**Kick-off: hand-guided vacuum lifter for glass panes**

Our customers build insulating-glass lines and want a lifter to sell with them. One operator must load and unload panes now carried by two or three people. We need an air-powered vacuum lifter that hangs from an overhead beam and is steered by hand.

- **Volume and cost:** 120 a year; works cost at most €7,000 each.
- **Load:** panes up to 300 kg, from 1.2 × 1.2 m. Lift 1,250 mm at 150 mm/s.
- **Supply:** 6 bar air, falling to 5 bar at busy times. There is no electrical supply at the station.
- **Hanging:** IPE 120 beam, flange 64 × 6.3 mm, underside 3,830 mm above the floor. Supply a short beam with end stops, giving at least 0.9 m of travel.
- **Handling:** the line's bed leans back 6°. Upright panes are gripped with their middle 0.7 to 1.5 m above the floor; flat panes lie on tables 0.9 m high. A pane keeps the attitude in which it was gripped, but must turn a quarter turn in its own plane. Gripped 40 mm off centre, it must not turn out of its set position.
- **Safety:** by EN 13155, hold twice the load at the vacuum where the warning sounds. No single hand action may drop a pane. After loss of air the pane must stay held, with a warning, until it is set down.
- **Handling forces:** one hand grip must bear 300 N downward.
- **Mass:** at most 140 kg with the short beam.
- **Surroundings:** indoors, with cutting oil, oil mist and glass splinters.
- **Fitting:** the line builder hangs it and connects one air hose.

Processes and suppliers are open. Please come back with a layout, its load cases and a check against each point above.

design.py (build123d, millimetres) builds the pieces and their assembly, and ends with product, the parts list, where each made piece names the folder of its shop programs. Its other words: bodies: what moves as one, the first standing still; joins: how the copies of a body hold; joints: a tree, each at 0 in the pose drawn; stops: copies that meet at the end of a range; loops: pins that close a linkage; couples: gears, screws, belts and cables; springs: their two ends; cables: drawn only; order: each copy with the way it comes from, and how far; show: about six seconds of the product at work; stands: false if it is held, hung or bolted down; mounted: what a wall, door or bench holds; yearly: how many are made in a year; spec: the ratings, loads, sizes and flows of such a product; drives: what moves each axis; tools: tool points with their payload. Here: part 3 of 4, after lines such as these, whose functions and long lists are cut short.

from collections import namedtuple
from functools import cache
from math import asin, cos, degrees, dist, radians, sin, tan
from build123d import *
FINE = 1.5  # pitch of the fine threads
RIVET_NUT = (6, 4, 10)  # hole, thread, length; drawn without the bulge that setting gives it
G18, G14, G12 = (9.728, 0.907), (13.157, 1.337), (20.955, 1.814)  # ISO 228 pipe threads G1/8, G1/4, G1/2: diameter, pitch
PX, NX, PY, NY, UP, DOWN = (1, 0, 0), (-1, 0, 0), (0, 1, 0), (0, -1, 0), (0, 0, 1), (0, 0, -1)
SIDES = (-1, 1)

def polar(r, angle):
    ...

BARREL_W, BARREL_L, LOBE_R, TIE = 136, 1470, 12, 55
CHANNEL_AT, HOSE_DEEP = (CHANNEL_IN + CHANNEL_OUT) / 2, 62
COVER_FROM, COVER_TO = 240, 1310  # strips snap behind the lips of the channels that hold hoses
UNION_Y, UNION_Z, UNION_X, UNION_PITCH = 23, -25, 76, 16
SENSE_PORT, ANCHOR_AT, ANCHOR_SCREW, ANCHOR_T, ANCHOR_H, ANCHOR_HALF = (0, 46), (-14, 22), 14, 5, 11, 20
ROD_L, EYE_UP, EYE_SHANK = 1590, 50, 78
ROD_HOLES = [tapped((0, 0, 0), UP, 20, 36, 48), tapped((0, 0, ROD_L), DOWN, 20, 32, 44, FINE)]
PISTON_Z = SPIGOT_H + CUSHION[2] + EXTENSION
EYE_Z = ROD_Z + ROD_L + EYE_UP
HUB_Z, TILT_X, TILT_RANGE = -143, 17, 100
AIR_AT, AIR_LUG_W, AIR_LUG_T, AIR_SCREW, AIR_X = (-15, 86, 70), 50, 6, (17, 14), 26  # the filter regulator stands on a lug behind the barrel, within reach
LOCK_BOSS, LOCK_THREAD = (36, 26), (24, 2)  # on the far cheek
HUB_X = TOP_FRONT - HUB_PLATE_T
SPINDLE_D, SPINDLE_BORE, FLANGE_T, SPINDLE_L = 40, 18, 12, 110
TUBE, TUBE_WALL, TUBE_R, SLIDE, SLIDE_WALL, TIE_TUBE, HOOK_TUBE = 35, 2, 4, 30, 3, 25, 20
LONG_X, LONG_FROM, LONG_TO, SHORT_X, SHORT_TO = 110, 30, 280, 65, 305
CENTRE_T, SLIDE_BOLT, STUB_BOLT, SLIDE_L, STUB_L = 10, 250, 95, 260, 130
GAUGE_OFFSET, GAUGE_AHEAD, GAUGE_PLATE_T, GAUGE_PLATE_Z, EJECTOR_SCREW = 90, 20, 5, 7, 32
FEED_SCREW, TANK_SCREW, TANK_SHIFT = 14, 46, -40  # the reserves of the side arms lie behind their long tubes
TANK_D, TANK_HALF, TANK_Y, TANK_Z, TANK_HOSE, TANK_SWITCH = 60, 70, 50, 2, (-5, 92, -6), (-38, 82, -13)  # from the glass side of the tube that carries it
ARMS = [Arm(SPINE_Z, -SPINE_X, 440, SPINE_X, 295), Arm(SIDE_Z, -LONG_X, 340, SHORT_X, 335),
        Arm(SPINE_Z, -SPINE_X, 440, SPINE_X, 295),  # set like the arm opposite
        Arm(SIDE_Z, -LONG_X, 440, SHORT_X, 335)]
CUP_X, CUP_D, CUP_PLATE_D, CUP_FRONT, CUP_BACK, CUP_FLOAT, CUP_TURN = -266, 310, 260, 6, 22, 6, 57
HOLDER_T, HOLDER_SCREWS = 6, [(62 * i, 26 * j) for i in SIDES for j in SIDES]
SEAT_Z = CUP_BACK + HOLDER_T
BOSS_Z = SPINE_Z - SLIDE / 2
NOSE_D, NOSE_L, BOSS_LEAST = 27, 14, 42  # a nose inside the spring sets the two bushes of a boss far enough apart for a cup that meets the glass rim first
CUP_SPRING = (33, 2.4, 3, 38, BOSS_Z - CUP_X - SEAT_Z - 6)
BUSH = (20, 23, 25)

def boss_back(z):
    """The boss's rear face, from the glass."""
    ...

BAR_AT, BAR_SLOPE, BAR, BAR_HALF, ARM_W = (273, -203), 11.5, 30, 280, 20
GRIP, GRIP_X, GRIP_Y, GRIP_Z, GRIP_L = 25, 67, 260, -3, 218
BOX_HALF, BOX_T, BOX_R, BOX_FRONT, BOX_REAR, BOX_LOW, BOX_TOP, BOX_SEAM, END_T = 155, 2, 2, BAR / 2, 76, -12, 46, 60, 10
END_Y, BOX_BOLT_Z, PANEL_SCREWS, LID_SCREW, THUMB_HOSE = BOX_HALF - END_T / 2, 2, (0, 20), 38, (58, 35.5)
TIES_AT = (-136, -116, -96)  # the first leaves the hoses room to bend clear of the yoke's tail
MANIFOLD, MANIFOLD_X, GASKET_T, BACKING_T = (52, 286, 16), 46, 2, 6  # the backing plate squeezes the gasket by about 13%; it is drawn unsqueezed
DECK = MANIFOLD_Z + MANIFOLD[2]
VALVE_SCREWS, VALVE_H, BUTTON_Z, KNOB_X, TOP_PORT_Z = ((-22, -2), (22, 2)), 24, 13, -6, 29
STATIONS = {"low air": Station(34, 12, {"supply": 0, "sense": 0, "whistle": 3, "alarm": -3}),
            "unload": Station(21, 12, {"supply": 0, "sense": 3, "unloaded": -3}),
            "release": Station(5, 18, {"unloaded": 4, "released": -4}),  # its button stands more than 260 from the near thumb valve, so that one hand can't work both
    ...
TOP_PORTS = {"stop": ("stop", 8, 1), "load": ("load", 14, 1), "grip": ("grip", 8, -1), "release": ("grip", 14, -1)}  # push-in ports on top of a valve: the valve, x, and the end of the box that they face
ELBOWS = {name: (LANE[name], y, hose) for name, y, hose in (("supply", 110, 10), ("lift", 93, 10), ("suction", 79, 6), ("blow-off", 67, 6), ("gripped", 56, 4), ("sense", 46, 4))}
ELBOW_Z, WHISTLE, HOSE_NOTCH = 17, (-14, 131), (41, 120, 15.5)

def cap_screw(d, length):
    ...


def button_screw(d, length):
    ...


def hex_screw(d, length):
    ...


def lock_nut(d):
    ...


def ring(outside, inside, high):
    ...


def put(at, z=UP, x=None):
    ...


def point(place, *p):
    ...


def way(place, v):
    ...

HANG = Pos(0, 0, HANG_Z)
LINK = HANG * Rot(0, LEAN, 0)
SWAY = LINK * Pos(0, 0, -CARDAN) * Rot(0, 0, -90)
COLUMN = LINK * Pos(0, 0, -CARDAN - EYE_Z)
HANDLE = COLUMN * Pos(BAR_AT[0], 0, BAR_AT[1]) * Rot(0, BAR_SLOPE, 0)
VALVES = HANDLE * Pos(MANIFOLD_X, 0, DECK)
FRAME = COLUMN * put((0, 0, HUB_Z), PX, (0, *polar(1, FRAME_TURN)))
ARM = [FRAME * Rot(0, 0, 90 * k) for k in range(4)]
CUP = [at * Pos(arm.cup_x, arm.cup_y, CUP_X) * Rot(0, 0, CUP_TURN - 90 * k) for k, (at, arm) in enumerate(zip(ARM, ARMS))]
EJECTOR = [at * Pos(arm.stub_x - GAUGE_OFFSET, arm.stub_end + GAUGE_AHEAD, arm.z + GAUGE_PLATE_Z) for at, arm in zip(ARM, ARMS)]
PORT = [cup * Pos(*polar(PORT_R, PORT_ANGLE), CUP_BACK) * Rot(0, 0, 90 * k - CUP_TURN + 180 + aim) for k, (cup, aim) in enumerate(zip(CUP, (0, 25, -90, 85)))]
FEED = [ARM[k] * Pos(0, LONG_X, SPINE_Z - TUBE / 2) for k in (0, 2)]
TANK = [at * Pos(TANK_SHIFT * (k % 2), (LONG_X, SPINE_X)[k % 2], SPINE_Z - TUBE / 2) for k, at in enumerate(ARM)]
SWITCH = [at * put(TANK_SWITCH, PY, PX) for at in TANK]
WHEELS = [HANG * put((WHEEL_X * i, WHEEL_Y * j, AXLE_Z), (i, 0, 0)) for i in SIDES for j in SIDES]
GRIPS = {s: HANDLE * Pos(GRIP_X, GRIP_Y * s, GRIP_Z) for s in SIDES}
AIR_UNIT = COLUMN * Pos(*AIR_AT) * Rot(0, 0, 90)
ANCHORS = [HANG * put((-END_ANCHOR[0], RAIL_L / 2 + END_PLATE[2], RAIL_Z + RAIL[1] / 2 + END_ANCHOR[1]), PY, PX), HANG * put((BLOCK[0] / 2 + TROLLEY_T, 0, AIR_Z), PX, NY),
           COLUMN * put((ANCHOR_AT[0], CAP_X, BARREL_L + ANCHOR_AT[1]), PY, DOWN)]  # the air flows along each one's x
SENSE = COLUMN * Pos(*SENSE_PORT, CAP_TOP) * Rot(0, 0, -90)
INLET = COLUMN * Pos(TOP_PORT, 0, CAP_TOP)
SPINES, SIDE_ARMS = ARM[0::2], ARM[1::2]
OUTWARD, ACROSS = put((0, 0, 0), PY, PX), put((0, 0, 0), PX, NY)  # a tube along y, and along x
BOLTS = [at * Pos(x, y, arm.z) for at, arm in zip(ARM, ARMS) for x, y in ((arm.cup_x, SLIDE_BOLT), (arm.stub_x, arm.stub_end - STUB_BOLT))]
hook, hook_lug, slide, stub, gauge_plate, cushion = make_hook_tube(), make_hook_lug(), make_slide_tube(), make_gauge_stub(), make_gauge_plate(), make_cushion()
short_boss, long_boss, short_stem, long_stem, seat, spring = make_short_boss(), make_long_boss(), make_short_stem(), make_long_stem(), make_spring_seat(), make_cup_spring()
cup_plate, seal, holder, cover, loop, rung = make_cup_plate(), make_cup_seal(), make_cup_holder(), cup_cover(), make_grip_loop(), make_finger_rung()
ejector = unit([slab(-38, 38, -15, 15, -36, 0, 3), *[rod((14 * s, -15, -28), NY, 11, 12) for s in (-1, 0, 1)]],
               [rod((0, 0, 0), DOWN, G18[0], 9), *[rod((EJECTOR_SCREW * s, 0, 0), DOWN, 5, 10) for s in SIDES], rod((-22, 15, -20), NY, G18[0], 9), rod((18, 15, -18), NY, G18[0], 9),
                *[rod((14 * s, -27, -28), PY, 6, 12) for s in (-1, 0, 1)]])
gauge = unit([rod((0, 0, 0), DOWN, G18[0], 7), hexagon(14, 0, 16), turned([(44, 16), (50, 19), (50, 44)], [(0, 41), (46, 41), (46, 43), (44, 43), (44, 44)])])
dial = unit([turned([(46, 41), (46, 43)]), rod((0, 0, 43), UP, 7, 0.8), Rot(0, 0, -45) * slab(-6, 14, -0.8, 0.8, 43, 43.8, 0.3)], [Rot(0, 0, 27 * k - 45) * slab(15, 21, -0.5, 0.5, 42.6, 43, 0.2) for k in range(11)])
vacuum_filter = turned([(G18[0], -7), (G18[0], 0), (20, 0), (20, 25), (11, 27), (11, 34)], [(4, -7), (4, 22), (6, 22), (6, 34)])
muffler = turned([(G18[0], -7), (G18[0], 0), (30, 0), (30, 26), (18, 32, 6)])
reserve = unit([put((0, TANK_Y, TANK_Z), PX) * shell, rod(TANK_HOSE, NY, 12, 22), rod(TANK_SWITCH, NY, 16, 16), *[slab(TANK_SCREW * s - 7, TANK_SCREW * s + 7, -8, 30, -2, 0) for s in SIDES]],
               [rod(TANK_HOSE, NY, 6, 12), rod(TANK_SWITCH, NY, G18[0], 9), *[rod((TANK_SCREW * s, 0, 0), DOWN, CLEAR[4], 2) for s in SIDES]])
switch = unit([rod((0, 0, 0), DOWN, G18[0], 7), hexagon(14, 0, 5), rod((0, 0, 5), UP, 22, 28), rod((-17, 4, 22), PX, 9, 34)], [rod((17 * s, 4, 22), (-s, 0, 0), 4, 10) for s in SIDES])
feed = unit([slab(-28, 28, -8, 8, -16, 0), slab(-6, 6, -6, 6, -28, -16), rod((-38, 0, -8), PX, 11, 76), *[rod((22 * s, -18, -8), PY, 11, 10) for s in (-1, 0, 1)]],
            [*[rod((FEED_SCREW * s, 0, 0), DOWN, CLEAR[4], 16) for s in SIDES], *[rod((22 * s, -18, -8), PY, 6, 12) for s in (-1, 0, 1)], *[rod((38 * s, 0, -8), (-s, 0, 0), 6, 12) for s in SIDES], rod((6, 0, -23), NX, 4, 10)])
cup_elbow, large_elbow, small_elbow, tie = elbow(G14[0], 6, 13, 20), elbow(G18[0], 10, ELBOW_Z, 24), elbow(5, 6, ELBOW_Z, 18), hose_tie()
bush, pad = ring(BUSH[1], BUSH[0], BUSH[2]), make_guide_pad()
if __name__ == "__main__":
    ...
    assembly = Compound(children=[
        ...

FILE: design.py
        *[at * Pos(arm.cup_x, arm.cup_y - SLIDE / 2 - SLIDE_L, arm.z) * OUTWARD * slide for at, arm in zip(ARM, ARMS)],  # Slide tube
        *[at * Pos(arm.cup_x, arm.cup_y, BOSS_Z) * short_boss for at, arm in zip(SPINES, ARMS[0::2])],  # Short boss
        *[at * Pos(arm.cup_x, arm.cup_y, BOSS_Z) * long_boss for at, arm in zip(SIDE_ARMS, ARMS[1::2])],  # Long boss
        *[cup * Pos(0, 0, z) * bush for cup, arm in zip(CUP, ARMS) for z in (BOSS_Z - NOSE_L - CUP_X + 0.5, boss_back(arm.z) - BUSH[2] - 0.5)],  # Stem bush
        *[at * Pos(arm.stub_x, arm.stub_end - STUB_L, arm.z) * OUTWARD * stub for at, arm in zip(ARM, ARMS)],  # Gauge stub
        *[at * Pos(0, 0, TUBE / 2) * button_screw(8, 45) for at in BOLTS],  # Slide bolt
        *[at * put((0, 0, -TUBE / 2), DOWN) * lock_nut(8) for at in BOLTS],  # Slide nut
        *[at * gauge_plate for at in EJECTOR],  # Gauge plate
        *[at * ejector for at in EJECTOR],  # Ejector
        *[at * Pos(EJECTOR_SCREW * s, 0, GAUGE_PLATE_T) * cap_screw(5, 12) for at in EJECTOR for s in SIDES],  # Ejector screw
        *[at * gauge for at in EJECTOR],  # Gauge
        *[at * dial for at in EJECTOR],  # Gauge dial
        *[at * put((-22, 15, -20), PY) * vacuum_filter for at in EJECTOR],  # Vacuum filter
        *[at * put((18, 15, -18), PY) * muffler for at in EJECTOR],  # Ejector silencer
        *[at * Pos(FEED_SCREW * s, 0, 0) * ring(*RIVET_NUT) for at in FEED for s in SIDES],  # Rivet nut
        *[at * feed for at in FEED],  # Distributor
        *[at * put((FEED_SCREW * s, 0, -16), DOWN) * cap_screw(4, 25) for at in FEED for s in SIDES],  # Distributor screw
        *[at * Pos(TANK_SCREW * s, 0, 0) * ring(*RIVET_NUT) for at in TANK for s in SIDES],  # Rivet nut
        *[at * reserve for at in TANK],  # Vacuum reserve
        *[at * put((TANK_SCREW * s, 0, -2), DOWN) * button_screw(4, 10) for at in TANK for s in SIDES],  # Reserve screw
        *[at * switch for at in SWITCH],  # Vacuum switch
        *[cup * cup_plate for cup in CUP],  # Cup plate
        *[cup * seal for cup in CUP],  # Cup seal
        *[cup * cover for cup in CUP],  # Cup cover
        *[cup * Pos(0, 0, CUP_BACK) * holder for cup in CUP],  # Cup holder
        *[cup * Pos(x, y, SEAT_Z) * ring(18, 6.4, 1.6) for cup in CUP for x, y in HOLDER_SCREWS],  # Holder washer
        *[cup * Pos(x, y, SEAT_Z + 1.6) * hex_screw(6, 16) for cup in CUP for x, y in HOLDER_SCREWS],  # Holder screw
        *[cup * short_stem for cup in CUP[0::2]],  # Short stem
        *[cup * long_stem for cup in CUP[1::2]],  # Long stem
        *[cup * Pos(0, 0, SEAT_Z) * seat for cup in CUP],  # Spring seat
        *[cup * Pos(0, 0, BOSS_Z - CUP_X - CUP_SPRING[4]) * spring for cup in CUP],  # Cup spring
        *[cup * Pos(0, 0, boss_back(arm.z)) * ring(30, 17, 3) for cup, arm in zip(CUP, ARMS)],  # Stem washer
        *[cup * Pos(0, 0, boss_back(arm.z) + 3) * lock_nut(16) for cup, arm in zip(CUP, ARMS)],  # Stem nut
        *[at * cup_elbow for at in PORT],  # Cup elbow
    ])

YELLOW, ZINC, BLACK, BRIGHT, WHITE = "#f5b322 paint", "zinc steel", "black plastic", "aluminium", "#ecebe6 paint"
S235, S355, AL, SHEET_AL = "mild steel S235", "structural steel S355", "aluminium 6061-T6", "aluminium 5052-H32"


def made(material, finish, *names, **more):
    return {name: {"folder": name.lower().replace(" ", "_"), "material": material, "finish": finish, **more} for name in names}


def standard(size, *names, **more):
    return {name: {"bought": size, **more} for name in names}


def bought(name, what, material, finish, grams, *threads, **more):
    return {name: {"bought": what, "material": material, "finish": finish, "grams": grams, **({"threads": list(threads)} if threads else {}), **more}}


def male(size, start, end):
    return {"male": True, "d": size[0], "pitch": size[1], "from": start, "to": end}


def female(size, start, end):
    return {**male(size, start, end), "male": False}


def n(name, *numbers):
    return [f"{name}-{k}" for k in numbers or (1,)]


def all_of(**counts):
    return [f"{name.replace('_', ' ')}-{k + 1}" for name, count in counts.items() for k in range(count)]


def step(copies, place=HANG, side=None, travel=0, **more):
    return {"put": copies, **({"from": way(place, side), "travel": travel} if side else {}), **more}


def group(name, *steps):
    return {"group": name, "steps": list(steps)}


def joint(name, kind, on, moves, place, at, axis, **more):
    return {"name": name, "type": kind, "on": on, "moves": moves, "at": point(place, *at), "axis": way(place, axis), **more}


def hose(d, finish, *stations):
    """Stations are (body, place, point), or with the hose's direction as a fourth; elsewhere it runs evenly on."""
    spots = [Vector(*point(place, *p)) for _, place, p, *_ in stations]
    legs = [b - a for a, b in zip(spots, spots[1:])]
    through = []
    for k, (body, place, _, *given) in enumerate(stations):
        heading = Vector(*way(place, given[0])) if given else sum((leg.normalized() for leg in legs[max(k - 1, 0):k + 1]), Vector())
        through.append([body, list(spots[k]), list(heading.normalized())])
    return {"d": d, "finish": finish, "through": through}


def on(body, place, *points):
    return [(body, place, p[:3], *p[3:]) for p in points]


def under_ties(name):
    """Along the inner face of the far handle arm."""
    return on("column", HANDLE, (TIES_AT[0] - 5, *BUNDLE[name], PX), (TIES_AT[-1] + 8, *BUNDLE[name], PX))


def along_arm(name):
    """Under the ties, over the crossbar and into an elbow on the manifold."""
    (y, z), (x, at, d) = BUNDLE[name], ELBOWS[name]
    ends = [MANIFOLD_X + x - 24] if d == 10 else [BOX_FRONT, MANIFOLD_X + x - 18]
    return [*under_ties(name), *on("column", HANDLE, (-54, y, z + 23), (-BAR / 2 - 7, 0.3 * y + 0.7 * at, 26 + z / 2), *[(end, at, DECK + ELBOW_Z, PX) for end in ends])]


def to_hub(name, x, y):
    """From the manifold under the tilt pin, so that tilting slackens it, and through the spindle."""
    return [*[(b, place, p, *[NX for _ in given]) for b, place, p, *given in along_arm(name)[::-1]], *on("column", COLUMN, (70, 32 + 2 * y + x / 2, -151 + 1.5 * (y - x)), (TILT_X, 30 + 1.5 * y, -163 - x)),
            *on("yoke", FRAME, (x, y, -72, DOWN), (x, y, HUB_X - SPINDLE_L, DOWN))]


def to_ejectors(k, name):
    """Through the hub to one distributor, and from there past the ends of the reserves to the same port of all four ejectors."""
    at, s, low = ARM[2 * k], 1 - 2 * k, -221 - 7 * k
    starts = [[(38 * s, LONG_X, -220, (s, 0, 0))], [(-38 * s, LONG_X, -220, (-s, 0, 0)), (-82 * s, 96 - 18 * s, -221)], [(-22 * s, LONG_X - 18, -220, NY), (-56 * s, 10, low), (-76 * s, -70, low)], [(22 * s, LONG_X - 18, -220, NY), (44 * s, 10, low), (76 * s, -58 + 36 * s, low)]]
    runs = [hose(6, BLACK, *to_hub(name, 0, 4 * s), *on("frame", at, (0, 30, -238, PY), (0, LONG_X - 18, -220, PY)))]
    for j, start in enumerate(starts):
        arm = (2 * k + s * j) % 4
        past = on("frame", TANK[arm], (PAST_TANK * s, 36, -9, PY), (PAST_TANK * s, 76, -9, PY), (56 * s, 128, 8 * (arm % 2) - 6))
        runs.append(hose(6, BLACK, *on("frame", at, *start), *past, ("frame", EJECTOR[arm], (14 * s, -27, -28), PY)))
    return runs


def switch_chain():
    """Suction air passes the four vacuum switches one after the other, and returns through the hub as the signal that all cups hold."""
    inward = [[*on("frame", TANK[k], (PAST_TANK, 40, -20, PY), (PAST_TANK, 82, -20, PY)), ("frame", SWITCH[k], (17, 4, 22), NX)] for k in range(4)]
    outward = [[("frame", SWITCH[k], (-17, 4, 22), NX), *on("frame", TANK[k], (-PAST_TANK, 82, -20, NY), (-PAST_TANK, 36, -20, NY))] for k in range(4)]
    back = [(b, place, p, *[[-v for v in heading] for heading in given]) for b, place, p, *given in to_hub("gripped", 5.5, 0)[::-1]]
    return [hose(4, BLACK, ("frame", FEED[0], (6, 0, -23), PX), ("frame", FEED[0], (50, 4, -22)), *inward[0]), *[hose(4, BLACK, *outward[k], *inward[k + 1]) for k in range(3)],
            hose(4, BLACK, *outward[3], *on("frame", FRAME, (74, 84, -235), (28, 16, -236)), *back)]


def from_thumb(s, k):
    """One of the hoses of a thumb valve: down inside the grip bar, and out through its grommet."""
    x, (dx, dz) = 2.2 - 4.6 * k, THUMB_LINES[k]
    return on("column", GRIPS[s], (x, 6 * s, GRIP_L / 2 - 32, DOWN), (x, 6 * s, 57, DOWN), (dx, -s * GRIP / 2, THUMB_HOSE[1] - GRIP_Z + dz, (0, -s, 0)))


def thumb_hose(s, k, name):
    (dx, dz), inward = THUMB_LINES[k], (0, -s, 0)
    wall = [(THUMB_HOSE[0] + dx, y * s, THUMB_HOSE[1] + dz, inward) for y in (BOX_HALF, BOX_HALF - END_T)]
    at, x, _ = TOP_PORTS[name]
    run = [(x, y, TOP_PORT_Z, inward) for y in sorted({110 if s > 0 else STATIONS[at].y - 5, STATIONS[at].y + 5 * s}, reverse=s > 0)]
    return hose(4, BLACK, *from_thumb(s, k), *on("column", HANDLE, *wall), *on("column", VALVES, *run))


def down_channel(x, y):
    return on("column", COLUMN, (x, y, COVER_TO + 30, DOWN), (x, y, COVER_FROM - 30, DOWN))


BUNDLE = {"supply": (72.5, 8), "lift": (72.5, -3), "down": (75.5, -11.5), "sense": (70.8, -11.5), "suction": (64.2, 4), "blow-off": (64.2, -5), "gripped": (64.2, -11)}  # y and z under the ties
THUMB_LINES, PAST_TANK = [(2.3, -1.3), (0, 2.7), (-2.3, -1.3)], TANK_HALF + 8
CUP_LOOPS = [[(-140, 402, -212), (-134, 424, -176), (-124, 466, -166), (-84, 486, -174), (-40, 452, -188)], [(-95, 462, -212), (-52, 448, -178)], [(10, 418, -218)], [(-52, 430, -228), (-47, 462, -203), (-47, 436, -175)]]
COIL = [(-40 + polar(32, -90 * k)[0], -125 + polar(32, -90 * k)[1], 40 - 8 * k) for k in range(1, 34)]
RUNWAY_COIL = [(135 + polar(35, 90 * k)[0], 600 - 16 * k, 200 + polar(35, 90 * k)[1]) for k in range(31)]
TEAL, PALE = "#4f9aa8 plastic", "#dfe8ee plastic"

# Air circuit. There is no electric supply; all hoses are polyurethane.
#   Supply, 6 bar, 600 l/min, 10 mm: anchor on the runway's end - coil - anchor on the trolley - coil - anchor on the top cap - filter regulator with lockable shut-off - union - manifold.
#   Hold: the blocking valve in the cylinder's port is a check valve that opens outward only while the thumb is held down. At rest the lift hose is empty, so a cut hose or a lost supply drops nothing.
#   Up: stop valve - far thumb valve - empty and load regulator - selector - booster - 10 mm lift hose - blocking valve - rod side. Let go, the thumb valve vents the booster's pilot, and the booster the hose.
#     The selector passes the load regulator, 4.5 bar at most, only with the signal that all cups hold; else 1.1 bar, which raises the empty tool (0.72 bar) but no pane over 40 kg. 300 kg need 3.3 bar, and rise 150 mm/s on 450 l/min.
#   Down: stop valve - far thumb valve - 4 mm pilot - blocking valve, whose own throttle holds the descent to 150 mm/s, with the lift hose cut as well. The air leaves by the booster's silencer.
#     The throttle in the foot cap limits the rise of a light load, and cushions the jump if a pane breaks.
#   Stop: latches, and vents the far thumb valve, so that the blocking valve shuts; it leaves the cups alone.
#     Each reserve carries a vacuum switch that opens beyond -0.6 bar. Without their signal the alarm valve passes suction air to the whistle, and the selector falls back to the empty regulator.
#   Sense: a 0.7 mm restrictor in the top cap and a 4 mm hose bring the cylinder's own pressure to the unload valve and the low air valve.
#   Release: unload valve, open only under 0.9 bar in the cylinder, that is with the pane set down - release valve - through port of the grip valve - near thumb valve - 6 mm blow-off - distributor - ejectors.
#     Both buttons spring back, so it blows only while both are held; the same air resets the grip valve, which shuts the suction off.
#   Low air: under 4 bar of supply the low air valve turns the sense hose onto the whistle. It sounds on the cylinder's air while the pane sinks at 5 mm/s, a whole stroke in 4 minutes; for so long each cup may leak 40 ml/min.
#   Exhaust: stop and grip valve vent through the exhaust channel, unload and release valve into the box, the thumb valves and vacuum switches where they are.
CABLES = [
    hose(10, TEAL, ("runway", ANCHORS[0], (ANCHOR_HALF, 0, ANCHOR_H), PX), *on("runway", HANG, (130, 648, 200), *RUNWAY_COIL), *on("trolley", HANG, (90, 94, 142), (63, 58, 110)), ("trolley", ANCHORS[1], (-ANCHOR_HALF, 0, ANCHOR_H), PX)),
    hose(10, TEAL, ("trolley", ANCHORS[1], (ANCHOR_HALF, 0, ANCHOR_H), PX), *on("trolley", HANG, (58, -75, 88), (5, -102, 52), *COIL),
         *on("column", COLUMN, (20, -55, 1675), (-20, -32, 1632), (-42, 12, 1604), (-32, 58, 1578)), ("column", ANCHORS[2], (-ANCHOR_HALF, 0, ANCHOR_H), PX)),
    hose(10, TEAL, ("column", ANCHORS[2], (ANCHOR_HALF, 0, ANCHOR_H), PX), *on("column", COLUMN, (-36, 77, 1405)), *down_channel(-CHANNEL_AT, HOSE_DEEP),
         *on("column", COLUMN, (-CHANNEL_AT, 74, 172), (-42, 84, 148), (-70, 96, 126), (-94, 106, 94)), ("column", AIR_UNIT, (AIR_X, 44, 0), NY)),
    hose(10, TEAL, ("column", AIR_UNIT, (AIR_X, -40, 0), NY), *on("column", COLUMN, (66, 84, 56)), ("column", COLUMN, (UNION_X, UNION_Y + UNION_PITCH / 2, UNION_Z + 23), DOWN)),
    hose(10, BLACK, *on("column", COLUMN, (UNION_X, UNION_Y + UNION_PITCH / 2, UNION_Z - 23, DOWN), (86, 35, -115)), *along_arm("supply")),
    hose(10, PALE, ("column", INLET, (29, 0, 1), DOWN), *on("column", COLUMN, (77, 14, 1460), (76, CHANNEL_AT, 1400)), *down_channel(HOSE_DEEP, CHANNEL_AT),
         *on("column", COLUMN, (75, 34, 100), (UNION_X, UNION_Y - UNION_PITCH / 2, UNION_Z + 23, DOWN))),
    hose(10, BLACK, *on("column", COLUMN, (UNION_X, UNION_Y - UNION_PITCH / 2, UNION_Z - 23, DOWN), (77, 29, -139)), *along_arm("lift")),
    hose(4, BLACK, ("column", INLET, (0, 0, 46), UP), *on("column", COLUMN, (46, 22, 1580), (42, 64, 1545), (40, 73, 1450)), *down_channel(CHANNEL_AT + 2.3, HOSE_DEEP), *on("column", COLUMN, (40, 73, 160), (66, 77, 10), (80, 78, -40), (115, 75, -124), (110, 75.5, -176)),
         *under_ties("down"), *on("column", HANDLE, (-64, 80, -20), (-48, 108, -17), (-42, 140, 14), (-36, 180, 31), (-12, 212, 33), (46, 218, 34)), *[(b, place, p, [-v for v in heading]) for b, place, p, heading in from_thumb(1, 2)[::-1]]),
    hose(4, BLACK, ("column", SENSE, (-22, 0, 10), NX), *on("column", COLUMN, (12, 84, 1500), (34, 75, 1430)), *down_channel(CHANNEL_AT - 2.3, HOSE_DEEP),
         *on("column", COLUMN, (35, 74, 160), (61, 78, 10), (76, 74, -40), (110, 71, -124), (110, 71, -176)), *along_arm("sense")),
    *to_ejectors(0, "suction"), *to_ejectors(1, "blow-off"), *switch_chain(),
    *[hose(6, BLACK, ("frame", TANK[k], TANK_HOSE, PY), ("frame", EJECTOR[k], (0, -27, -28), PY)) for k in range(4)],
    *[hose(6, BLACK, (f"cup {k + 1}", PORT[k], (-20, 0, 13), NX), *on("frame", ARM[k], *CUP_LOOPS[k]), ("frame", EJECTOR[k], (-22, 49, -20), NY)) for k in range(4)],
    thumb_hose(1, 0, "load"), thumb_hose(1, 1, "stop"), thumb_hose(-1, 0, "release"), thumb_hose(-1, 2, "grip"),
]

STEMS = ["Short stem-1", "Long stem-1", "Short stem-2", "Long stem-2"]
BOSSES = ["Short boss-1", "Long boss-1", "Short boss-2", "Long boss-2"]
STEM_BUSHES = [n("Stem bush", 2 * k + 1, 2 * k + 2) for k in range(4)]
VALVE_UNITS = all_of(Low_air_valve=1, Alarm_valve=1, Booster=1, Stop_valve=1, Selector_valve=1, Load_regulator=1, Empty_regulator=1, Unload_valve=1, Grip_valve=1, Release_valve=1)


def fours(name, k):
    return n(name, *range(4 * k + 1, 4 * k + 5))


def cup_body(k):
    own = [f"{name}-{k + 1}" for name in ("Cup plate", "Cup seal", "Cup cover", "Cup holder", "Spring seat", "Stem washer", "Stem nut", "Cup elbow")]
    return [*own, STEMS[k], *fours("Holder washer", k), *fours("Holder screw", k)]


def wheel_steps(k):
    at, i = WHEELS[k], k + 1
    return [group(f"wheel {i}", step(n("Wheel", i)), step(n("Wheel bearing inner", i) + n("Wheel bearing outer", i), at, DOWN, 20), step(n("Wheel circlip", i), at, DOWN, 10),
                  step(n("Axle", i), at, UP, 30), step(n("Axle circlip", i), at, DOWN, 10)), step([f"@wheel {i}"], at, DOWN, 35), step(n("Axle nut", i), at, UP, 25)]


def arm_steps(k):
    at, i = ARM[k], k + 1
    return [group(f"slide {i}", step(n("Slide tube", i)), step([BOSSES[k]], at, PY, 20), step(STEM_BUSHES[k][:1], at, DOWN, 35), *[step([b], at, UP, 35) for b in STEM_BUSHES[k][1:]]),
            step([f"@slide {i}"], at, PY, 240),
            group(f"vacuum unit {i}", step(n("Gauge stub", i)), step(n("Gauge plate", i), at, NX, 20), step(n("Ejector", i), at, DOWN, 20), step(n("Ejector screw", 2 * i - 1, 2 * i), at, UP, 20),
                  step(n("Gauge", i) + n("Gauge dial", i), at, UP, 20), step(n("Vacuum filter", i) + n("Ejector silencer", i), at, PY, 20)),
            step([f"@vacuum unit {i}"], at, PY, 130), step(n("Slide bolt", 2 * i - 1, 2 * i), at, UP, 50), step(n("Slide nut", 2 * i - 1, 2 * i), at, DOWN, 15),
            group(f"reserve {i}", step(n("Vacuum reserve", i)), step(n("Vacuum switch", i), at, PY, 15)), step([f"@reserve {i}"], at, DOWN, 50), step(n("Reserve screw", 2 * i - 1, 2 * i), at, DOWN, 15)]


def cup_steps(k):
    at, i = CUP[k], k + 1
    return [group(f"cup {i}", step(n("Cup plate", i)), step(n("Cup seal", i), at, DOWN, 20), step([STEMS[k]], at, UP, 10), step(n("Cup holder", i), at, UP, 130), step(fours("Holder washer", k), at, UP, 10),
                  step(fours("Holder screw", k), at, UP, 20), step(n("Cup elbow", i), at, UP, 15), step(n("Spring seat", i), at, UP, 130), step(n("Cup spring", i), at, UP, 130), step(n("Cup cover", i), in_place="tied")),
            step([f"@cup {i}"], at, DOWN, 100), step(n("Stem washer", i), at, UP, 30), step(n("Stem nut", i), at, UP, 30)]


def anchor_steps(i):
    return [step(n("Hose anchor", i), ANCHORS[i - 1], UP, 15), step(n("Anchor screw", 2 * i - 1, 2 * i), ANCHORS[i - 1], UP, 20)]


def pin_steps(i, at):
    return [step(n("Swing pin", i), at, NY, 70), step(n("Swing washer", i), at, PY, 30), step(n("Swing nut", i), at, PY, 30)]


def box_end_steps(i, inside):
    return [group(f"box end {i}", step(n("Box end", i)), step(n("Box grommet", i), HANDLE, inside, 20)), step([f"@box end {i}"], HANDLE, UP, 60)]

def both(name, place, travel, axis=PY):
    """The two copies, each from its own side."""
    return [step(n(name, k + 1), place, [s * v for v in axis], travel) for k, s in enumerate(SIDES)]


ORDER = [
    step(n("Runway")), *both("Runway end", HANG, 20), step(n("Buffer", 1, 2), HANG, PY, 15), step(n("Buffer", 3, 4), HANG, NY, 15), *anchor_steps(1),
    group("left plate", step(n("Trolley plate", 1)), step(n("Guide pad", 1), HANG, PX, 20), step(n("Pad screw", 1, 2), HANG, NX, 25), *wheel_steps(0), *wheel_steps(1)), step(["@left plate"], HANG, NX, 60),
    group("swivel", step(n("Load block")), step(n("Swivel bush"), HANG, DOWN, 30), step(n("Swivel stop"), HANG, DOWN, 20), step(n("Thrust bearing seat") + n("Thrust bearing race"), HANG, UP, 15),
          group("clevis", step(n("Clevis")), step(n("Swivel pin"), HANG, NY, 20), step(n("Swing stop", 1, 2), HANG, NY, 45)), step(["@clevis"], HANG, DOWN, 80), step(n("Swivel nut"), HANG, UP, 40), step(n("Nut pin"), HANG, NY, 30)),
    step(["@swivel"], HANG, PX, 90), step(n("Trolley washer", 1, 2), HANG, NX, 10), step(n("Trolley screw", 1, 2), HANG, NX, 30),
    group("right plate", step(n("Trolley plate", 2)), step(n("Guide pad", 2), HANG, NX, 20), step(n("Pad screw", 3, 4), HANG, PX, 25),
          *wheel_steps(2), *wheel_steps(3), *anchor_steps(2)),
    step(["@right plate"], HANG, PX, 60), step(n("Trolley washer", 3, 4), HANG, PX, 10), step(n("Trolley screw", 3, 4), HANG, PX, 30),
    group("lifter",
          step(n("Barrel")), step(n("Slot cover", 1, 2), COLUMN, PY, 10), step(n("Slot cover", 3), COLUMN, PX, 10),
          group("band", step(n("Band web")), *both("Band strip", COLUMN, 30), step(n("Band lug"), COLUMN, PY, 20)), step(["@band"], COLUMN, UP, 640), step(n("Band screw", 1, 2), COLUMN, NX, 45),
          group("piston", step(n("Piston")), step(n("Rod O-ring"), COLUMN, UP, 20), group("rod", step(n("Piston rod")), step(n("Stop tube"), COLUMN, DOWN, 150), step(n("Stop tube screw"), COLUMN, PX, 25)), step(["@rod"], COLUMN, UP, 20),
                step(n("Piston washer"), COLUMN, DOWN, 30), step(n("Piston screw"), COLUMN, DOWN, 85), step(n("Piston seal", 1), COLUMN, DOWN, 20), step(n("Piston seal", 2), COLUMN, UP, 20), step(n("Guide band"), in_place="opened")),
          step(["@piston"], COLUMN, UP, BARREL_L - PISTON_Z + 30),
          group("top cap", step(n("Top cap")), step(n("Rod bush", 2), COLUMN, DOWN, 70), step(n("Rod bush", 1), COLUMN, DOWN, 40), step(n("Rod seal"), COLUMN, UP, 20), step(n("Seal circlip"), COLUMN, UP, 15), step(n("Cushion", 2), COLUMN, DOWN, 10), step(n("Cap O-ring", 2), COLUMN, DOWN, 20)),
          step(["@top cap"], COLUMN, UP, EYE_Z - BARREL_L), step(all_of(Top_cap_screw=4), COLUMN, UP, 75), step(n("Blocking valve") + n("Valve bolt"), COLUMN, UP, 60), step(n("Restrictor"), COLUMN, UP, 15), *anchor_steps(3),
          group("foot cap", step(n("Foot cap")), step(n("Cushion", 1), COLUMN, UP, 10), step(n("Cap O-ring", 1), COLUMN, UP, 20), step(n("Silencer"), COLUMN, PX, 20), step(n("Hose union"), COLUMN, PX, 20), step(n("Union screw", 1, 2), COLUMN, PX, 30)),
          step(["@foot cap"], COLUMN, DOWN, 30),
          group("bracket", step(n("Top plate")), step(n("Bracket cheek") + n("Lock cheek"), COLUMN, DOWN, 20), step(n("Air lug"), COLUMN, UP, 20), step(n("Lock boss"), COLUMN, PY, 20), step(n("Handle arm", 1, 2), COLUMN, PX, 20), step(n("Crossbar"), HANDLE, PX, 20), step(n("Grip stub", 1, 2), HANDLE, PX, 20),
                step(n("Near grip bar") + n("Far grip bar"), HANDLE, PX, 20), step(n("Strut lug"), HANDLE, PY, 20), step(n("Guard pin"), COLUMN, NX, 20)),
          step(["@bracket"], COLUMN, DOWN, 160), step(all_of(Foot_screw=4), COLUMN, DOWN, 120), step(n("Filter regulator"), COLUMN, PY, 20), step(n("Air unit screw", 1, 2), COLUMN, PY, 60),
          group("valve box", step(n("Box shell")), step(n("Hose grommet"), HANDLE, PX, 10), step(n("Manifold gasket"), HANDLE, UP, 60), step(n("Manifold"), HANDLE, UP, 60), step(n("Backing plate"), HANDLE, DOWN, 10),
                step(all_of(Manifold_screw=12), HANDLE, DOWN, 20), *box_end_steps(1, PY), *box_end_steps(2, NY), step(n("Floor screw", 1, 2), HANDLE, DOWN, 15),
                step(all_of(Large_elbow=2, Small_elbow=2, Pilot_elbow=2, Whistle=1) + VALVE_UNITS, HANDLE, UP, 50), step(all_of(Valve_screw=20), HANDLE, UP, 40),
                step(n("Box panel"), HANDLE, PX, 30), step(all_of(Panel_screw=4), HANDLE, PX, 15), step(n("Box lid"), HANDLE, UP, 70), step(n("Lid screw", 1, 2), HANDLE, UP, 15)),
          step(["@valve box"], HANDLE, PX, 30), step(n("Box bolt", 1, 2), HANDLE, NX, 45),
          step(n("Release thumb valve") + n("Lift thumb valve"), HANDLE, UP, 40), step(n("Grip loop", 1, 2), HANDLE, PX, 20), step(all_of(Loop_screw=4), HANDLE, NX, 40), step(all_of(Hole_plug=4), HANDLE, NX, 10), step(n("Finger rung", 1, 2), HANDLE, NY, 20),
          step(n("Rung screw", 1, 2), HANDLE, NX, 40), step(n("Grip plug", 1, 2), HANDLE, DOWN, 15), *both("Crossbar plug", HANDLE, 15), step(n("Rivet nut", 1, 2), HANDLE, UP, 15), step(n("Rating plate"), HANDLE, UP, 40),
          step(n("Plate knob") + n("Plate screw"), HANDLE, UP, 50), step(n("Grommet", 1), HANDLE, PY, 10), step(n("Grommet", 2), HANDLE, NY, 10), step(all_of(Hose_tie=3), in_place="tied"),
          group("head",
                step(n("Hub plate")), step(n("Yoke floor"), COLUMN, PX, 20), *both("Yoke cheek", COLUMN, 20), step(n("Lock boss", 2), COLUMN, PX, 20), step(n("Latch filler"), COLUMN, DOWN, 40), *both("Latch lug", COLUMN, 20),
                *both("Tilt bush", COLUMN, 20), step(n("Turn stop"), COLUMN, NX, 20),
                group("lever", step(n("Latch lever")), step(n("Latch knob"), COLUMN, NY, 15), step(n("Spring peg"), COLUMN, UP, 15), step(n("Latch spring"), COLUMN, UP, 15)),
                step(["@lever"], COLUMN, DOWN, 80), step(n("Latch shim", 1, 2), COLUMN, DOWN, 30), step(n("Latch pin"), COLUMN, NY, 35),
                step(n("Spindle"), COLUMN, NX, 20), step(all_of(Spindle_screw=6), COLUMN, PX, 30),
                group("frame",
                      step(n("Centre plate")), step(n("Cross tube", 1, 2), FRAME, DOWN, 40), step(n("Spine", 1), FRAME, NX, 20), step(n("Spine", 2), FRAME, PX, 20), step(n("Spine tie", 1, 2), FRAME, DOWN, 40),
                      step(n("Long side tube", 1, 2) + n("Short side tube", 1, 2), FRAME, UP, 20), step(n("Side tie", 1, 2), FRAME, UP, 40), step(n("Hook tube", 1, 2), FRAME, DOWN, 40), step(n("Hook lug", 1, 2), FRAME, UP, 30),
                      step(n("Rivet nut", *range(3, 15)), FRAME, DOWN, 15), step(n("Distributor", 1, 2), FRAME, DOWN, 20), step(all_of(Distributor_screw=4), FRAME, DOWN, 30),
                      group("hub", step(n("Hub housing")), step(n("Hub bearing inner", 2) + n("Hub bearing outer", 2), FRAME, UP, 85), step(n("Inner spacer") + n("Outer spacer"), FRAME, UP, 65),
                            step(n("Hub bearing inner", 1) + n("Hub bearing outer", 1), FRAME, UP, 25), step(n("Index disc"), FRAME, UP, 25)),
                      step(["@hub"], FRAME, UP, 70), step(all_of(Hub_screw=6), FRAME, DOWN, 70),
                      *[s for k in range(4) for s in arm_steps(k)]),
                step(["@frame"], FRAME, DOWN, 120), step(n("Hub nut"), FRAME, DOWN, 40), *[step(n(name), COLUMN, PX, 45) for name in ("Brake pad", "Brake spring", "Brake screw")]),
          step(["@head"], COLUMN, NX, 200), step(n("Tilt pin"), COLUMN, NY, 190), *both("Pin washer", COLUMN, 10), *both("Keeper screw", COLUMN, 15), *both("Pin screw", COLUMN, 25),
          group("gas spring", step(n("Gas spring tube") + n("Gas spring rod")), step(n("Strut bush", 1, 2), COLUMN, NY, 20)), step(["@gas spring"], COLUMN, DOWN, 200),
          step(n("Strut washer", 1, 2), COLUMN, DOWN, 200), step(n("Strut screw", 1, 2), path=[way(COLUMN, (0, 90, 0)), way(COLUMN, (0, 0, -200))]),
          step(n("Plunger body") + n("Plunger pin"), COLUMN, PY, 55), *[s for k in range(4) for s in cup_steps(k)],
          group("eye", step(n("Rod end")), step(n("Rod nut"), COLUMN, DOWN, 45)), step(["@eye"], COLUMN, UP, 35), step(n("Rod pin"), COLUMN, PX, 30),
          group("link", step(n("Link tongue")), *both("Link cheek", SWAY, 20), step(n("Swing bush"), LINK, NY, 30), step(n("Swing stop", 3, 4), SWAY, NY, 45)), step(["@link"], LINK, UP, 60), *pin_steps(2, SWAY)),
    step(["@lifter"], HANG, DOWN, 70), *pin_steps(1, HANG),
]

# Top plate to cheeks: the outer corner is welded over its whole length and round the front; inside, a fillet of 6 runs over the front 70 only, clear of the yoke's sector and tail
WELDS = [("Runway-1", "Runway end-1"), ("Runway-1", "Runway end-2"), ("Band web-1", "Band strip-1"), ("Band web-1", "Band strip-2"), ("Band strip-2", "Band lug-1"), ("Lock cheek-1", "Lock boss-1"),
         ("Top plate-1", "Bracket cheek-1"), ("Top plate-1", "Lock cheek-1"), ("Bracket cheek-1", "Handle arm-1"), ("Lock cheek-1", "Handle arm-2"), ("Top plate-1", "Air lug-1"),
         ("Handle arm-1", "Strut lug-1"), ("Crossbar-1", "Strut lug-1"), ("Hub plate-1", "Lock boss-2"),
         ("Grip stub-1", "Near grip bar-1"), ("Grip stub-2", "Far grip bar-1"), ("Hub plate-1", "Yoke floor-1"), ("Hub plate-1", "Latch filler-1"), ("Yoke floor-1", "Latch filler-1"),
         *[pair for i, j in ((1, 2), (2, 1)) for pair in (
             ("Link tongue-1", f"Link cheek-{i}"), (f"Handle arm-{i}", "Crossbar-1"), ("Crossbar-1", f"Grip stub-{i}"),
             ("Hub plate-1", f"Yoke cheek-{i}"), ("Yoke floor-1", f"Yoke cheek-{i}"), ("Latch filler-1", f"Latch lug-{i}"), ("Yoke floor-1", f"Latch lug-{i}"),
             ("Centre plate-1", f"Cross tube-{i}"), ("Centre plate-1", f"Spine-{i}"), (f"Spine-{i}", f"Cross tube-{i}"), (f"Spine-{i}", f"Cross tube-{j}"), (f"Spine-{i}", f"Spine tie-{i}"), (f"Spine-{i}", f"Spine tie-{j}"),
             (f"Spine-{i}", f"Long side tube-{i}"), (f"Cross tube-{j}", f"Long side tube-{i}"), (f"Spine-{i}", f"Short side tube-{i}"), (f"Long side tube-{i}", f"Side tie-{i}"), (f"Short side tube-{i}", f"Side tie-{i}"),
             (f"Spine-{i}", f"Hook tube-{i}"), (f"Hook tube-{i}", f"Hook lug-{i}"))],
         *[pair for k in range(4) for pair in ((f"Slide tube-{k + 1}", BOSSES[k]), (f"Gauge stub-{k + 1}", f"Gauge plate-{k + 1}"))]]  # MIG fillets
PRESSED = [("Rod seal-1", "Top cap-1"), ("Swivel bush-1", "Load block-1"), ("Swivel stop-1", "Load block-1"), ("Swivel pin-1", "Clevis-1"), ("Nut pin-1", "Clevis-1"), ("Turn stop-1", "Hub plate-1"), ("Spring peg-1", "Latch lever-1"),
           ("Grip plug-1", "Near grip bar-1"), ("Grip plug-2", "Far grip bar-1"), ("Swing bush-1", "Link tongue-1"), ("Rod pin-1", "Piston rod-1"), ("Guard pin-1", "Top plate-1"),
           *[(f"Hole plug-{k + 1}", bar) for k, bar in enumerate(n("Near grip bar", 1, 1) + n("Far grip bar", 1, 1))],
           *[pair for i in (1, 2) for pair in ((f"Tilt bush-{i}", f"Yoke cheek-{i}"), (f"Swing stop-{i}", "Clevis-1"), ("Latch pin-1", f"Latch lug-{i}"), (f"Crossbar plug-{i}", "Crossbar-1"), (f"Hub bearing outer-{i}", "Hub housing-1"),
                                                  (f"Rod bush-{i}", "Top cap-1"), ("Swing stop-3", f"Link cheek-{i}"), ("Swing stop-4", f"Link cheek-{i}"))],
           *[(f"Wheel bearing outer-{i}", f"Wheel-{i}") for i in range(1, 5)], *[(b, BOSSES[k]) for k in range(4) for b in STEM_BUSHES[k]]]
GAUGE, PLUNGER = "vacuum gauge 50 mm, -1 to 0 bar, G1/8 at the back", "index plunger, hardened pin 16 x 24, M24x2, with spring and rest position"
PATCHED = " with thread lock patch DIN 267-28"  # screws through 2 mm walls stretch too little to keep their preload, and are bought ready coated
DOWEL, PLAIN_BUSH = "hardened dowel ISO 8734 ", "plain bush 20 x 23 x 25, PTFE lined"
BLOCKER = "pilot-operated check valve with meter-out throttle, banjo G1/2, 10 bar, push-in 10 and 4"
GAS_SPRING = "gas spring 14/28, stroke 60, 228 between eyes of 16, 1500 N out and 1950 N in, damped both ways"

product = {
    "name": "Pneumatic vacuum glass lifter, 300 kg",
    "yearly": 120,
    "pieces": {
        **made("aluminium 6063-T6", "#d9d8d2 anodised aluminium", "Barrel"),
        **made(AL, "#565d66 paint", "Top cap", "Foot cap"),
        **made(AL, BRIGHT, "Piston", "Hub housing", "Outer spacer", "Manifold", "Spring seat"),
        **made(AL, "#9aa0a6 anodised aluminium", "Index disc"),
        **made(AL, "#e6b36a anodised aluminium", "Cup plate"),
        **made("hardened shaft steel", "chrome", "Piston rod", threads=[female((hole.tap, hole.pitch), hole.at, (0, 0, hole.at[2] + hole.tap_depth * hole.along[2])) for hole in ROD_HOLES]),
        **made("acetal (POM)", "white plastic", "Stop tube"),
        **made("rubber NBR", "black rubber", "Cushion", "Manifold gasket", "Hose grommet"),
        **made("rubber NBR", "grey rubber", "Cup seal"),  # bears the oil mist in the blow-off air and the cutting oil on the glass
        **made("phosphor bronze", "bronze", "Tilt bush"),
        **made(S235, YELLOW, "Band strip", "Band web", "Band lug", "Hook lug"),
        **made(S355, YELLOW, "Top plate", "Bracket cheek", "Hub plate", "Yoke cheek", "Yoke floor", "Latch lug", "Latch filler", "Latch lever", "Centre plate", "Spine", "Cross tube", "Long side tube", "Short side tube",
               "Spine tie", "Side tie", "Slide tube", "Short boss", "Long boss", "Gauge stub", "Trolley plate", "Handle arm", "Crossbar", "Grip stub", "Near grip bar", "Far grip bar", "Hook tube", "Gauge plate", "Lock boss",
               "Lock cheek", "Air lug", "Strut lug"),
        **made(S355, ZINC, "Guide pad", "Link tongue", "Link cheek"),
        **made(S235, "black paint", "Grip loop", "Finger rung", "Cup holder"),
        **made(S235, "#6fae45 paint", "Runway end"),
        **made(S235, ZINC, "Pin washer", "Load block", "Inner spacer"),
        **made("alloy steel 42CrMo4", ZINC, "Spindle", "Tilt pin", "Clevis", "Swing pin", "Axle"),
        **made("steel C45", ZINC, "Wheel", "Short stem", "Long stem", "Strut bush"),
        **made("spring steel", "blackened steel", "Cup spring", "Latch spring"),
        **made(SHEET_AL, WHITE, "Box shell", "Box panel", "Box lid", "Box end"),
        **made(S235, WHITE, "Backing plate"),
        **made("stainless steel 304", "stainless steel", "Rating plate"),
        **standard("ISO4762 M3x30", "Valve screw"), **standard("ISO4762 M4x25", "Union screw", "Distributor screw"), **standard("ISO4762 M5x10", "Keeper screw"),
        **standard("ISO4762 M5x12" + PATCHED, "Ejector screw", "Rung screw", "Box bolt", "Anchor screw"), **standard("ISO4762 M5x55", "Air unit screw"), **standard("ISO4762 M10x22", "Spindle screw"),
        **standard("ISO4762 M10x25", "Trolley screw"), **standard("ISO4762 M10x65", "Hub screw"), **standard("ISO4762 M12x55", "Top cap screw"), **standard("ISO4762 M12x90", "Foot screw"),
        **standard("ISO4762 M20x50", "Piston screw"), **standard("ISO7380 M4x10" + PATCHED, "Panel screw", "Lid screw", "Floor screw", "Plate screw", "Reserve screw"), **standard("ISO4762 M6x12" + PATCHED, "Loop screw"),
        **standard("ISO7380 M8x45", "Slide bolt"), **standard("ISO4017 M6x16", "Holder screw"), **standard("ISO4017 M12x20", "Pin screw"), **standard("ISO4026 M8x25", "Band screw"),
        **standard("ISO4026 M6x16", "Stop tube screw"), **standard("ISO7380 M4x16", "Manifold screw"), **standard("ISO4762 M10x35", "Strut screw"), **standard("ISO7089 M10", "Trolley washer", "Strut washer"),
        **standard("ISO7040 M8", "Slide nut"), **standard("ISO7040 M12", "Axle nut"), **standard("ISO7040 M16", "Stem nut", "Swing nut"),
        **standard("ISO7040 M20", "Swivel nut"), **standard("ISO4035 M20x1.5", "Rod nut"), **standard("ISO7089 M16", "Stem washer", "Swing washer"), **standard("ISO4762 M5x20", "Pad screw"),
        **standard("ISO2338 12x24", "Turn stop"), **standard("ISO2338 4x12", "Spring peg"), **standard("ISO2338 10x28", "Latch pin"),
        **standard("BEARING 6202", "Wheel bearing inner", "Wheel bearing outer"), **standard("ORING 119x3.5", "Cap O-ring"), **standard("ORING 21.5x2", "Rod O-ring"),
        **bought("Runway", "IPE 120 beam, 1280 long", S235, "#6fae45 paint", 13300),
        **bought("Buffer", "rubber buffer 25 x 20 with M6 stud", "rubber", "black rubber", 20, male((6, 1), [0, 0, 0], [0, 0, -8])),
        **bought("Swivel stop", DOWEL + "8 x 32", "steel", "steel", 13), **bought("Swivel pin", DOWEL + "8 x 30", "steel", "steel", 12), **bought("Swing stop", DOWEL + "6 x 40", "steel", "steel", 9),
        **bought("Guard pin", DOWEL + "6 x 28", "steel", "steel", 6), **bought("Piston washer", "wedge-locking washer pair M20, 30.7 x 3.4", "steel", ZINC, 9),
        **bought("Nut pin", "spring pin ISO 8752 4 x 28", "spring steel", "blackened steel", 2), **bought("Rod pin", "spring pin ISO 8752 5 x 30", "spring steel", "blackened steel", 3),
        **bought("Gas spring tube", GAS_SPRING, "steel", "black paint", 290), **bought("Gas spring rod", GAS_SPRING, "steel", "blackened steel", 190),
        **bought("Brake pad", "friction lining plug 20 x 14", "phenolic laminate", "dark grey plastic", 8),
        **bought("Brake spring", "eight disc springs DIN 2093 A 20 in series, free length 12.4, 1500 N at 9.7", "spring steel", "blackened steel", 16),
        **bought("Brake screw", "set screw ISO 4026 M24x2 x 16", "steel", "blackened steel", 45, male(LOCK_THREAD, [0, 0, 0], [0, 0, -16])),
        **bought("Wheel circlip", "circlip DIN 472 35 x 1.5", "spring steel", "blackened steel", 3, flexible=True),
        **bought("Axle circlip", "circlip DIN 471 15 x 1", "spring steel", "blackened steel", 1, flexible=True),
        **bought("Filter regulator", "filter regulator G3/8, 10 bar, with gauge and lockable shut-off", "aluminium", "dark grey paint", 420),
        **bought("Swivel bush", PLAIN_BUSH, "bronze", "bronze", 19), **bought("Swing bush", PLAIN_BUSH, "bronze", "bronze", 19), **bought("Stem bush", PLAIN_BUSH, "bronze", "bronze", 19),
        **bought("Rod bush", "plain bush 32 x 36 x 30, PTFE lined", "bronze", "bronze", 48),
        **bought("Thrust bearing seat", "thrust ball bearing 51104", "steel", "steel", 20), **bought("Thrust bearing race", "thrust ball bearing 51104", "steel", "steel", 20),
        **bought("Hub bearing inner", "ball bearing 6208-2RS, 40 x 80 x 18", "steel", "steel", 130), **bought("Hub bearing outer", "ball bearing 6208-2RS, 40 x 80 x 18", "steel", "steel", 240),
        **bought("Hub nut", "bearing nut KMK 8 with locking insert, M40x1.5", "steel", ZINC, 95, female((SPINDLE_D, FINE), [0, 0, 0], [0, 0, 11])),
        **bought("Rod end", "rod end POS 20, bore 20, M20x1.5", "steel", ZINC, 310, male((20, FINE), [0, 0, -32], [0, 0, -EYE_SHANK])),
        **bought("Piston seal", "pneumatic piston lip seal 125 x 110 x 10", "rubber NBR", "black rubber", 24),
        **bought("Guide band", "slit guide band 125 x 15 x 1.5", "PTFE", "white plastic", 19, flexible=True),
        **bought("Rod seal", "pneumatic rod seal with wiper 32 x 42 x 11", "TPU", "#1f7f72 rubber", 8),
        **bought("Seal circlip", "wire snap ring DIN 7993 B 42", "spring steel", "blackened steel", 5, flexible=True),
        **bought("Blocking valve", BLOCKER, "brass", "#e4e2dc nickel", 120), **bought("Valve bolt", BLOCKER, "brass", "#e4e2dc nickel", 90, male(G12, [0, 0, 0], [0, 0, -11])),
        **bought("Restrictor", "swivel push-in elbow M5 - 4 with 0.7 mm orifice", "brass", "#e4e2dc nickel", 8, male((5, 0.8), [0, 0, 0], [0, 0, -5])),
        **bought("Hose anchor", "push-in union 10 mm on a foot with two fixing holes", "PBT-GF30", BLACK, 18), **bought("Slot cover", "cover strip for a 10 mm profile slot, 1070 long", "PVC", "#d9d8d2 plastic", 18, flexible=True),
        **bought("Silencer", "exhaust throttle with sintered silencer G1/2, set to 4.5 mm", "brass", "#e4e2dc nickel", 45, male(G12, [0, 0, 0], [0, 0, -10])),
        **bought("Hose union", "twin push-in union 10 mm, with two fixing holes", "PBT-GF30", "white plastic", 35),
        **bought("Plunger body", PLUNGER, "steel", "blackened steel", 110, male(LOCK_THREAD, [0, 0, 0], [0, 0, 0.5 - LOCK_BOSS[1]])), **bought("Plunger pin", PLUNGER, "steel", BLACK, 150),
        **bought("Latch knob", "knob 24 mm with M6 stud", "PA6", BLACK, 14, male((6, 1), [0, 0, 0], [0, 0, -9])),
        **bought("Plate knob", "domed knob screw M4x8", "steel", "dark grey steel", 30, male((4, 0.7), [0, 0, 0], [0, 0, -8])),
        **bought("Rivet nut", "blind rivet nut M4, knurled, flush head", "steel", ZINC, 1, female((4, 0.7), [0, 0, 0], [0, 0, RIVET_NUT[2]])),
        **bought("Grommet", "grommet for an 11 mm hole in a 2 mm wall", "rubber EPDM", "black rubber", 0.4),
        **bought("Box grommet", "sleeve grommet for a 12 mm hole in a 10 mm wall", "rubber NBR", "black rubber", 0.8),
        **bought("Latch shim", "shim washer DIN 988 10 x 16 x 0.5", "steel", "steel", 0.5), **bought("Holder washer", "washer ISO 7093 M6", "steel", ZINC, 3),
        **bought("Release thumb valve", "3/2 push-button air valve for 25 mm tube, spring return, push-in 4", "PA6", "dark grey plastic", 40),
        **bought("Lift thumb valve", "5/3 toggle air valve for 25 mm tube, sprung to its vented centre, push-in 4", "PA6", BLACK, 45),
        **bought("Grip plug", "ribbed square tube plug 25 x 25 x 2", "LDPE", "#f5b322 plastic", 4), **bought("Crossbar plug", "ribbed square tube plug 30 x 30 x 2", "LDPE", "#f5b322 plastic", 5),
        **bought("Hole plug", "domed blanking plug for an 11 mm hole", "TPE", "#f5b322 rubber", 0.5), **bought("Hose tie", "cable tie 4.5 mm", "PA6", "white plastic", 1, flexible=True),
        # Each sub-base valve comes with its own port seals
        **bought("Low air valve", "3/2 air-piloted changeover valve, spring return at 4 bar, sub-base", "aluminium", BRIGHT, 40),
        **bought("Alarm valve", "2/2 air-piloted valve, normally open, sub-base", "aluminium", BRIGHT, 40),
        **bought("Booster", "volume booster 1:1 with silenced exhaust on top, sub-base, 900 l/min", "aluminium", BRIGHT, 95),
        **bought("Stop valve", "3/2 latching stop button valve, sub-base, outlet on top, 10 bar", "aluminium", BLACK, 60),
        **bought("Selector valve", "3/2 air-piloted changeover valve, spring return, sub-base", "aluminium", BRIGHT, 40),
        **bought("Load regulator", "relieving regulator 0.5 to 4.5 bar with knob and reverse flow, sub-base, inlet on top", "aluminium", BLACK, 110),
        **bought("Empty regulator", "relieving regulator 0.2 to 2 bar with reverse flow, preset, sub-base", "aluminium", BRIGHT, 65),
        **bought("Unload valve", "3/2 pressure sequence valve, normally open, set to 0.9 bar, sub-base, vent on top", "aluminium", BRIGHT, 45),
        **bought("Grip valve", "3/2 detented push-button valve with air reset, sub-base, reset port and a through port on top and below", "aluminium", BLACK, 60),
        **bought("Release valve", "3/2 push-button valve, spring return, sub-base, vent on top", "aluminium", BLACK, 55),
        **bought("Whistle", "pneumatic warning whistle G1/8", "aluminium", "#e4e2dc nickel", 60, male(G18, [0, 0, 0], [0, 0, -6])),
        **bought("Large elbow", "swivel push-in elbow G1/8 - 10", "PBT-GF30", BLACK, 16, male(G18, [0, 0, 0], [0, 0, -5])),
        **bought("Small elbow", "swivel push-in elbow M5 - 6", "PBT-GF30", BLACK, 6, male((5, 0.8), [0, 0, 0], [0, 0, -5])),
        **bought("Pilot elbow", "swivel push-in elbow M5 - 4", "PBT-GF30", BLACK, 5, male((5, 0.8), [0, 0, 0], [0, 0, -5])),
        **bought("Cup elbow", "swivel push-in elbow G1/4 - 6", "brass", "brass", 22, male(G14, [0, 0, 0], [0, 0, -8])),
        **bought("Distributor", "push-in distributor, one to four, 6 mm, with a 4 mm branch and its plug", "PBT-GF30", BLACK, 25),
        **bought("Ejector", "vacuum ejector, -0.85 bar at 5 bar, 23 l/min, with check valve, reserve port and blow-off port", "aluminium", BLACK, 170, female(G18, [0, 0, 0], [0, 0, -9]), female(G18, [-22, 15, -20], [-22, 6, -20]),
                 female(G18, [18, 15, -18], [18, 6, -18]), *[female((5, 0.8), [EJECTOR_SCREW * s, 0, 0], [EJECTOR_SCREW * s, 0, -10]) for s in SIDES]),
        **bought("Gauge", GAUGE, "steel", "dark grey paint", 75, male(G18, [0, 0, 0], [0, 0, -7])), **bought("Gauge dial", GAUGE, "aluminium", "white paint", 5),
        **bought("Vacuum filter", "inline vacuum filter G1/8 - 6", "PC", "white plastic", 12, male(G18, [0, 0, 0], [0, 0, -7])),
        **bought("Ejector silencer", "ejector silencer G1/8", "PA6", BLACK, 15, male(G18, [0, 0, 0], [0, 0, -7])),
        **bought("Vacuum reserve", "vacuum tank 0.35 l with feet, G1/8 and push-in 6", "aluminium", "dark grey paint", 170, female(G18, TANK_SWITCH, [TANK_SWITCH[0], TANK_SWITCH[1] - 9, TANK_SWITCH[2]])),
        **bought("Vacuum switch", "pneumatic vacuum-operated 3/2 air valve, normally shut, set to -0.6 bar, G1/8, push-in 4", "acetal (POM)", BLACK, 35, male(G18, [0, 0, 0], [0, 0, -7])),
        **bought("Cup cover", "protective cover with elastic hem for 310 mm suction cups", "fabric", "white fabric", 30),
    },
    "bodies": {
        "runway": all_of(Runway=1, Runway_end=2, Buffer=4, Hose_anchor=1, Anchor_screw=2),
        "trolley": all_of(Trolley_plate=2, Guide_pad=2, Pad_screw=4, Load_block=1, Trolley_screw=4, Axle=4, Wheel_bearing_inner=4, Axle_circlip=4, Axle_nut=4, Trolley_washer=4, Swivel_bush=1, Thrust_bearing_seat=1, Swivel_stop=1)
        + n("Hose anchor", 2) + n("Anchor screw", 3, 4),
        **{f"wheel {i}": [f"Wheel-{i}", f"Wheel bearing outer-{i}", f"Wheel circlip-{i}"] for i in range(1, 5)},
        "clevis": all_of(Clevis=1, Thrust_bearing_race=1, Swivel_nut=1, Nut_pin=1, Swivel_pin=1, Swing_pin=1, Swing_washer=1, Swing_nut=1, Swing_stop=2),
        "link": all_of(Link_tongue=1, Link_cheek=2, Swing_bush=1) + n("Swing pin", 2) + n("Swing washer", 2) + n("Swing nut", 2) + n("Swing stop", 3, 4),
        "rod": all_of(Piston_rod=1, Rod_end=1, Rod_nut=1, Rod_pin=1, Piston=1, Piston_washer=1, Piston_screw=1, Piston_seal=2, Guide_band=1, Stop_tube=1, Stop_tube_screw=1) + n("Rod O-ring"),
        "column": all_of(Barrel=1, Top_cap=1, Foot_cap=1, Cushion=2, Rod_bush=2, Rod_seal=1, Seal_circlip=1, Top_cap_screw=4, Foot_screw=4, Blocking_valve=1, Silencer=1, Hose_union=1, Union_screw=2, Band_strip=2, Band_web=1, Band_lug=1,
                         Band_screw=2, Top_plate=1, Bracket_cheek=1, Lock_cheek=1, Lock_boss=1, Tilt_pin=1, Pin_washer=2, Pin_screw=2, Keeper_screw=2, Plunger_body=1, Handle_arm=2, Crossbar=1, Grip_stub=2, Near_grip_bar=1, Far_grip_bar=1,
                         Grip_loop=2, Loop_screw=4, Hole_plug=4, Finger_rung=2, Rung_screw=2, Release_thumb_valve=1, Lift_thumb_valve=1, Grip_plug=2, Crossbar_plug=2, Rating_plate=1, Plate_knob=1, Plate_screw=1, Grommet=2,
                         Hose_tie=3, Box_shell=1, Box_panel=1, Box_lid=1, Box_end=2, Box_grommet=2, Box_bolt=2, Panel_screw=4, Lid_screw=2, Floor_screw=2, Hose_grommet=1, Backing_plate=1, Manifold_screw=12, Manifold_gasket=1, Manifold=1, Valve_screw=20, Whistle=1, Large_elbow=2,
                         Small_elbow=2, Pilot_elbow=2, Slot_cover=3, Valve_bolt=1, Restrictor=1, Guard_pin=1, Air_lug=1, Filter_regulator=1, Air_unit_screw=2, Strut_lug=1)
        + VALVE_UNITS + n("Cap O-ring", 1, 2) + n("Rivet nut", 1, 2) + n("Hose anchor", 3) + n("Anchor screw", 5, 6) + n("Strut bush", 2) + n("Strut washer", 2) + n("Strut screw", 2),
        "strut rod": n("Gas spring rod"),
        "strut tube": n("Gas spring tube"),
        "plunger": n("Plunger pin"),
        "yoke": all_of(Hub_plate=1, Yoke_cheek=2, Yoke_floor=1, Tilt_bush=2, Latch_lug=2, Latch_filler=1, Latch_pin=1, Latch_shim=2, Latch_spring=1, Turn_stop=1, Spindle=1, Spindle_screw=6, Hub_bearing_inner=2, Inner_spacer=1, Hub_nut=1,
                       Brake_pad=1, Brake_spring=1, Brake_screw=1, Strut_bush=1, Strut_washer=1, Strut_screw=1) + n("Lock boss", 2),
        "latch": all_of(Latch_lever=1, Latch_knob=1, Spring_peg=1),
        "frame": all_of(Hub_housing=1, Index_disc=1, Hub_bearing_outer=2, Outer_spacer=1, Centre_plate=1, Hub_screw=6, Spine=2, Cross_tube=2, Spine_tie=2, Long_side_tube=2, Short_side_tube=2, Side_tie=2, Hook_tube=2, Hook_lug=2,
                        Slide_tube=4, Short_boss=2, Long_boss=2, Stem_bush=8, Gauge_stub=4, Slide_bolt=8, Slide_nut=8, Gauge_plate=4, Ejector=4, Ejector_screw=8, Gauge=4, Gauge_dial=4, Vacuum_filter=4,
                        Ejector_silencer=4, Vacuum_reserve=4, Reserve_screw=8, Vacuum_switch=4, Distributor=2, Distributor_screw=4, Cup_spring=4) + n("Rivet nut", *range(3, 15)),
        **{f"cup {k + 1}": cup_body(k) for k in range(4)},
    },
    # Screws that have no lock nut or patch go in with medium threadlocker, and pipe threads with sealant
    "joins": [*[[a, b, "weld"] for a, b in WELDS], *[[a, b, "press"] for a, b in PRESSED], ["Grommet-1", "Near grip bar-1", "snap"], ["Grommet-2", "Far grip bar-1", "snap"], ["Cushion-1", "Foot cap-1", "glue"], ["Cushion-2", "Top cap-1", "glue"],
              *[[f"Rivet nut-{k + 1}", host, "crimp"] for k, host in enumerate(n("Crossbar", 1, 1) + n("Cross tube", 1, 1, 2, 2) + [f"{tube}-{i}" for i in (1, 2) for tube in ("Cross tube", "Cross tube", "Spine", "Spine")])],
              ["Hose grommet-1", "Box shell-1", "glue"], *[[f"Box grommet-{i}", f"Box end-{i}", "snap"] for i in (1, 2)], *[[f"Slot cover-{i}", "Barrel-1", "snap"] for i in (1, 2, 3)],
              *[[f"Hose tie-{i}", "Handle arm-2", "tie"] for i in (1, 2, 3)], *[[f"Cup seal-{i}", f"Cup plate-{i}", "overmould"] for i in range(1, 5)]],
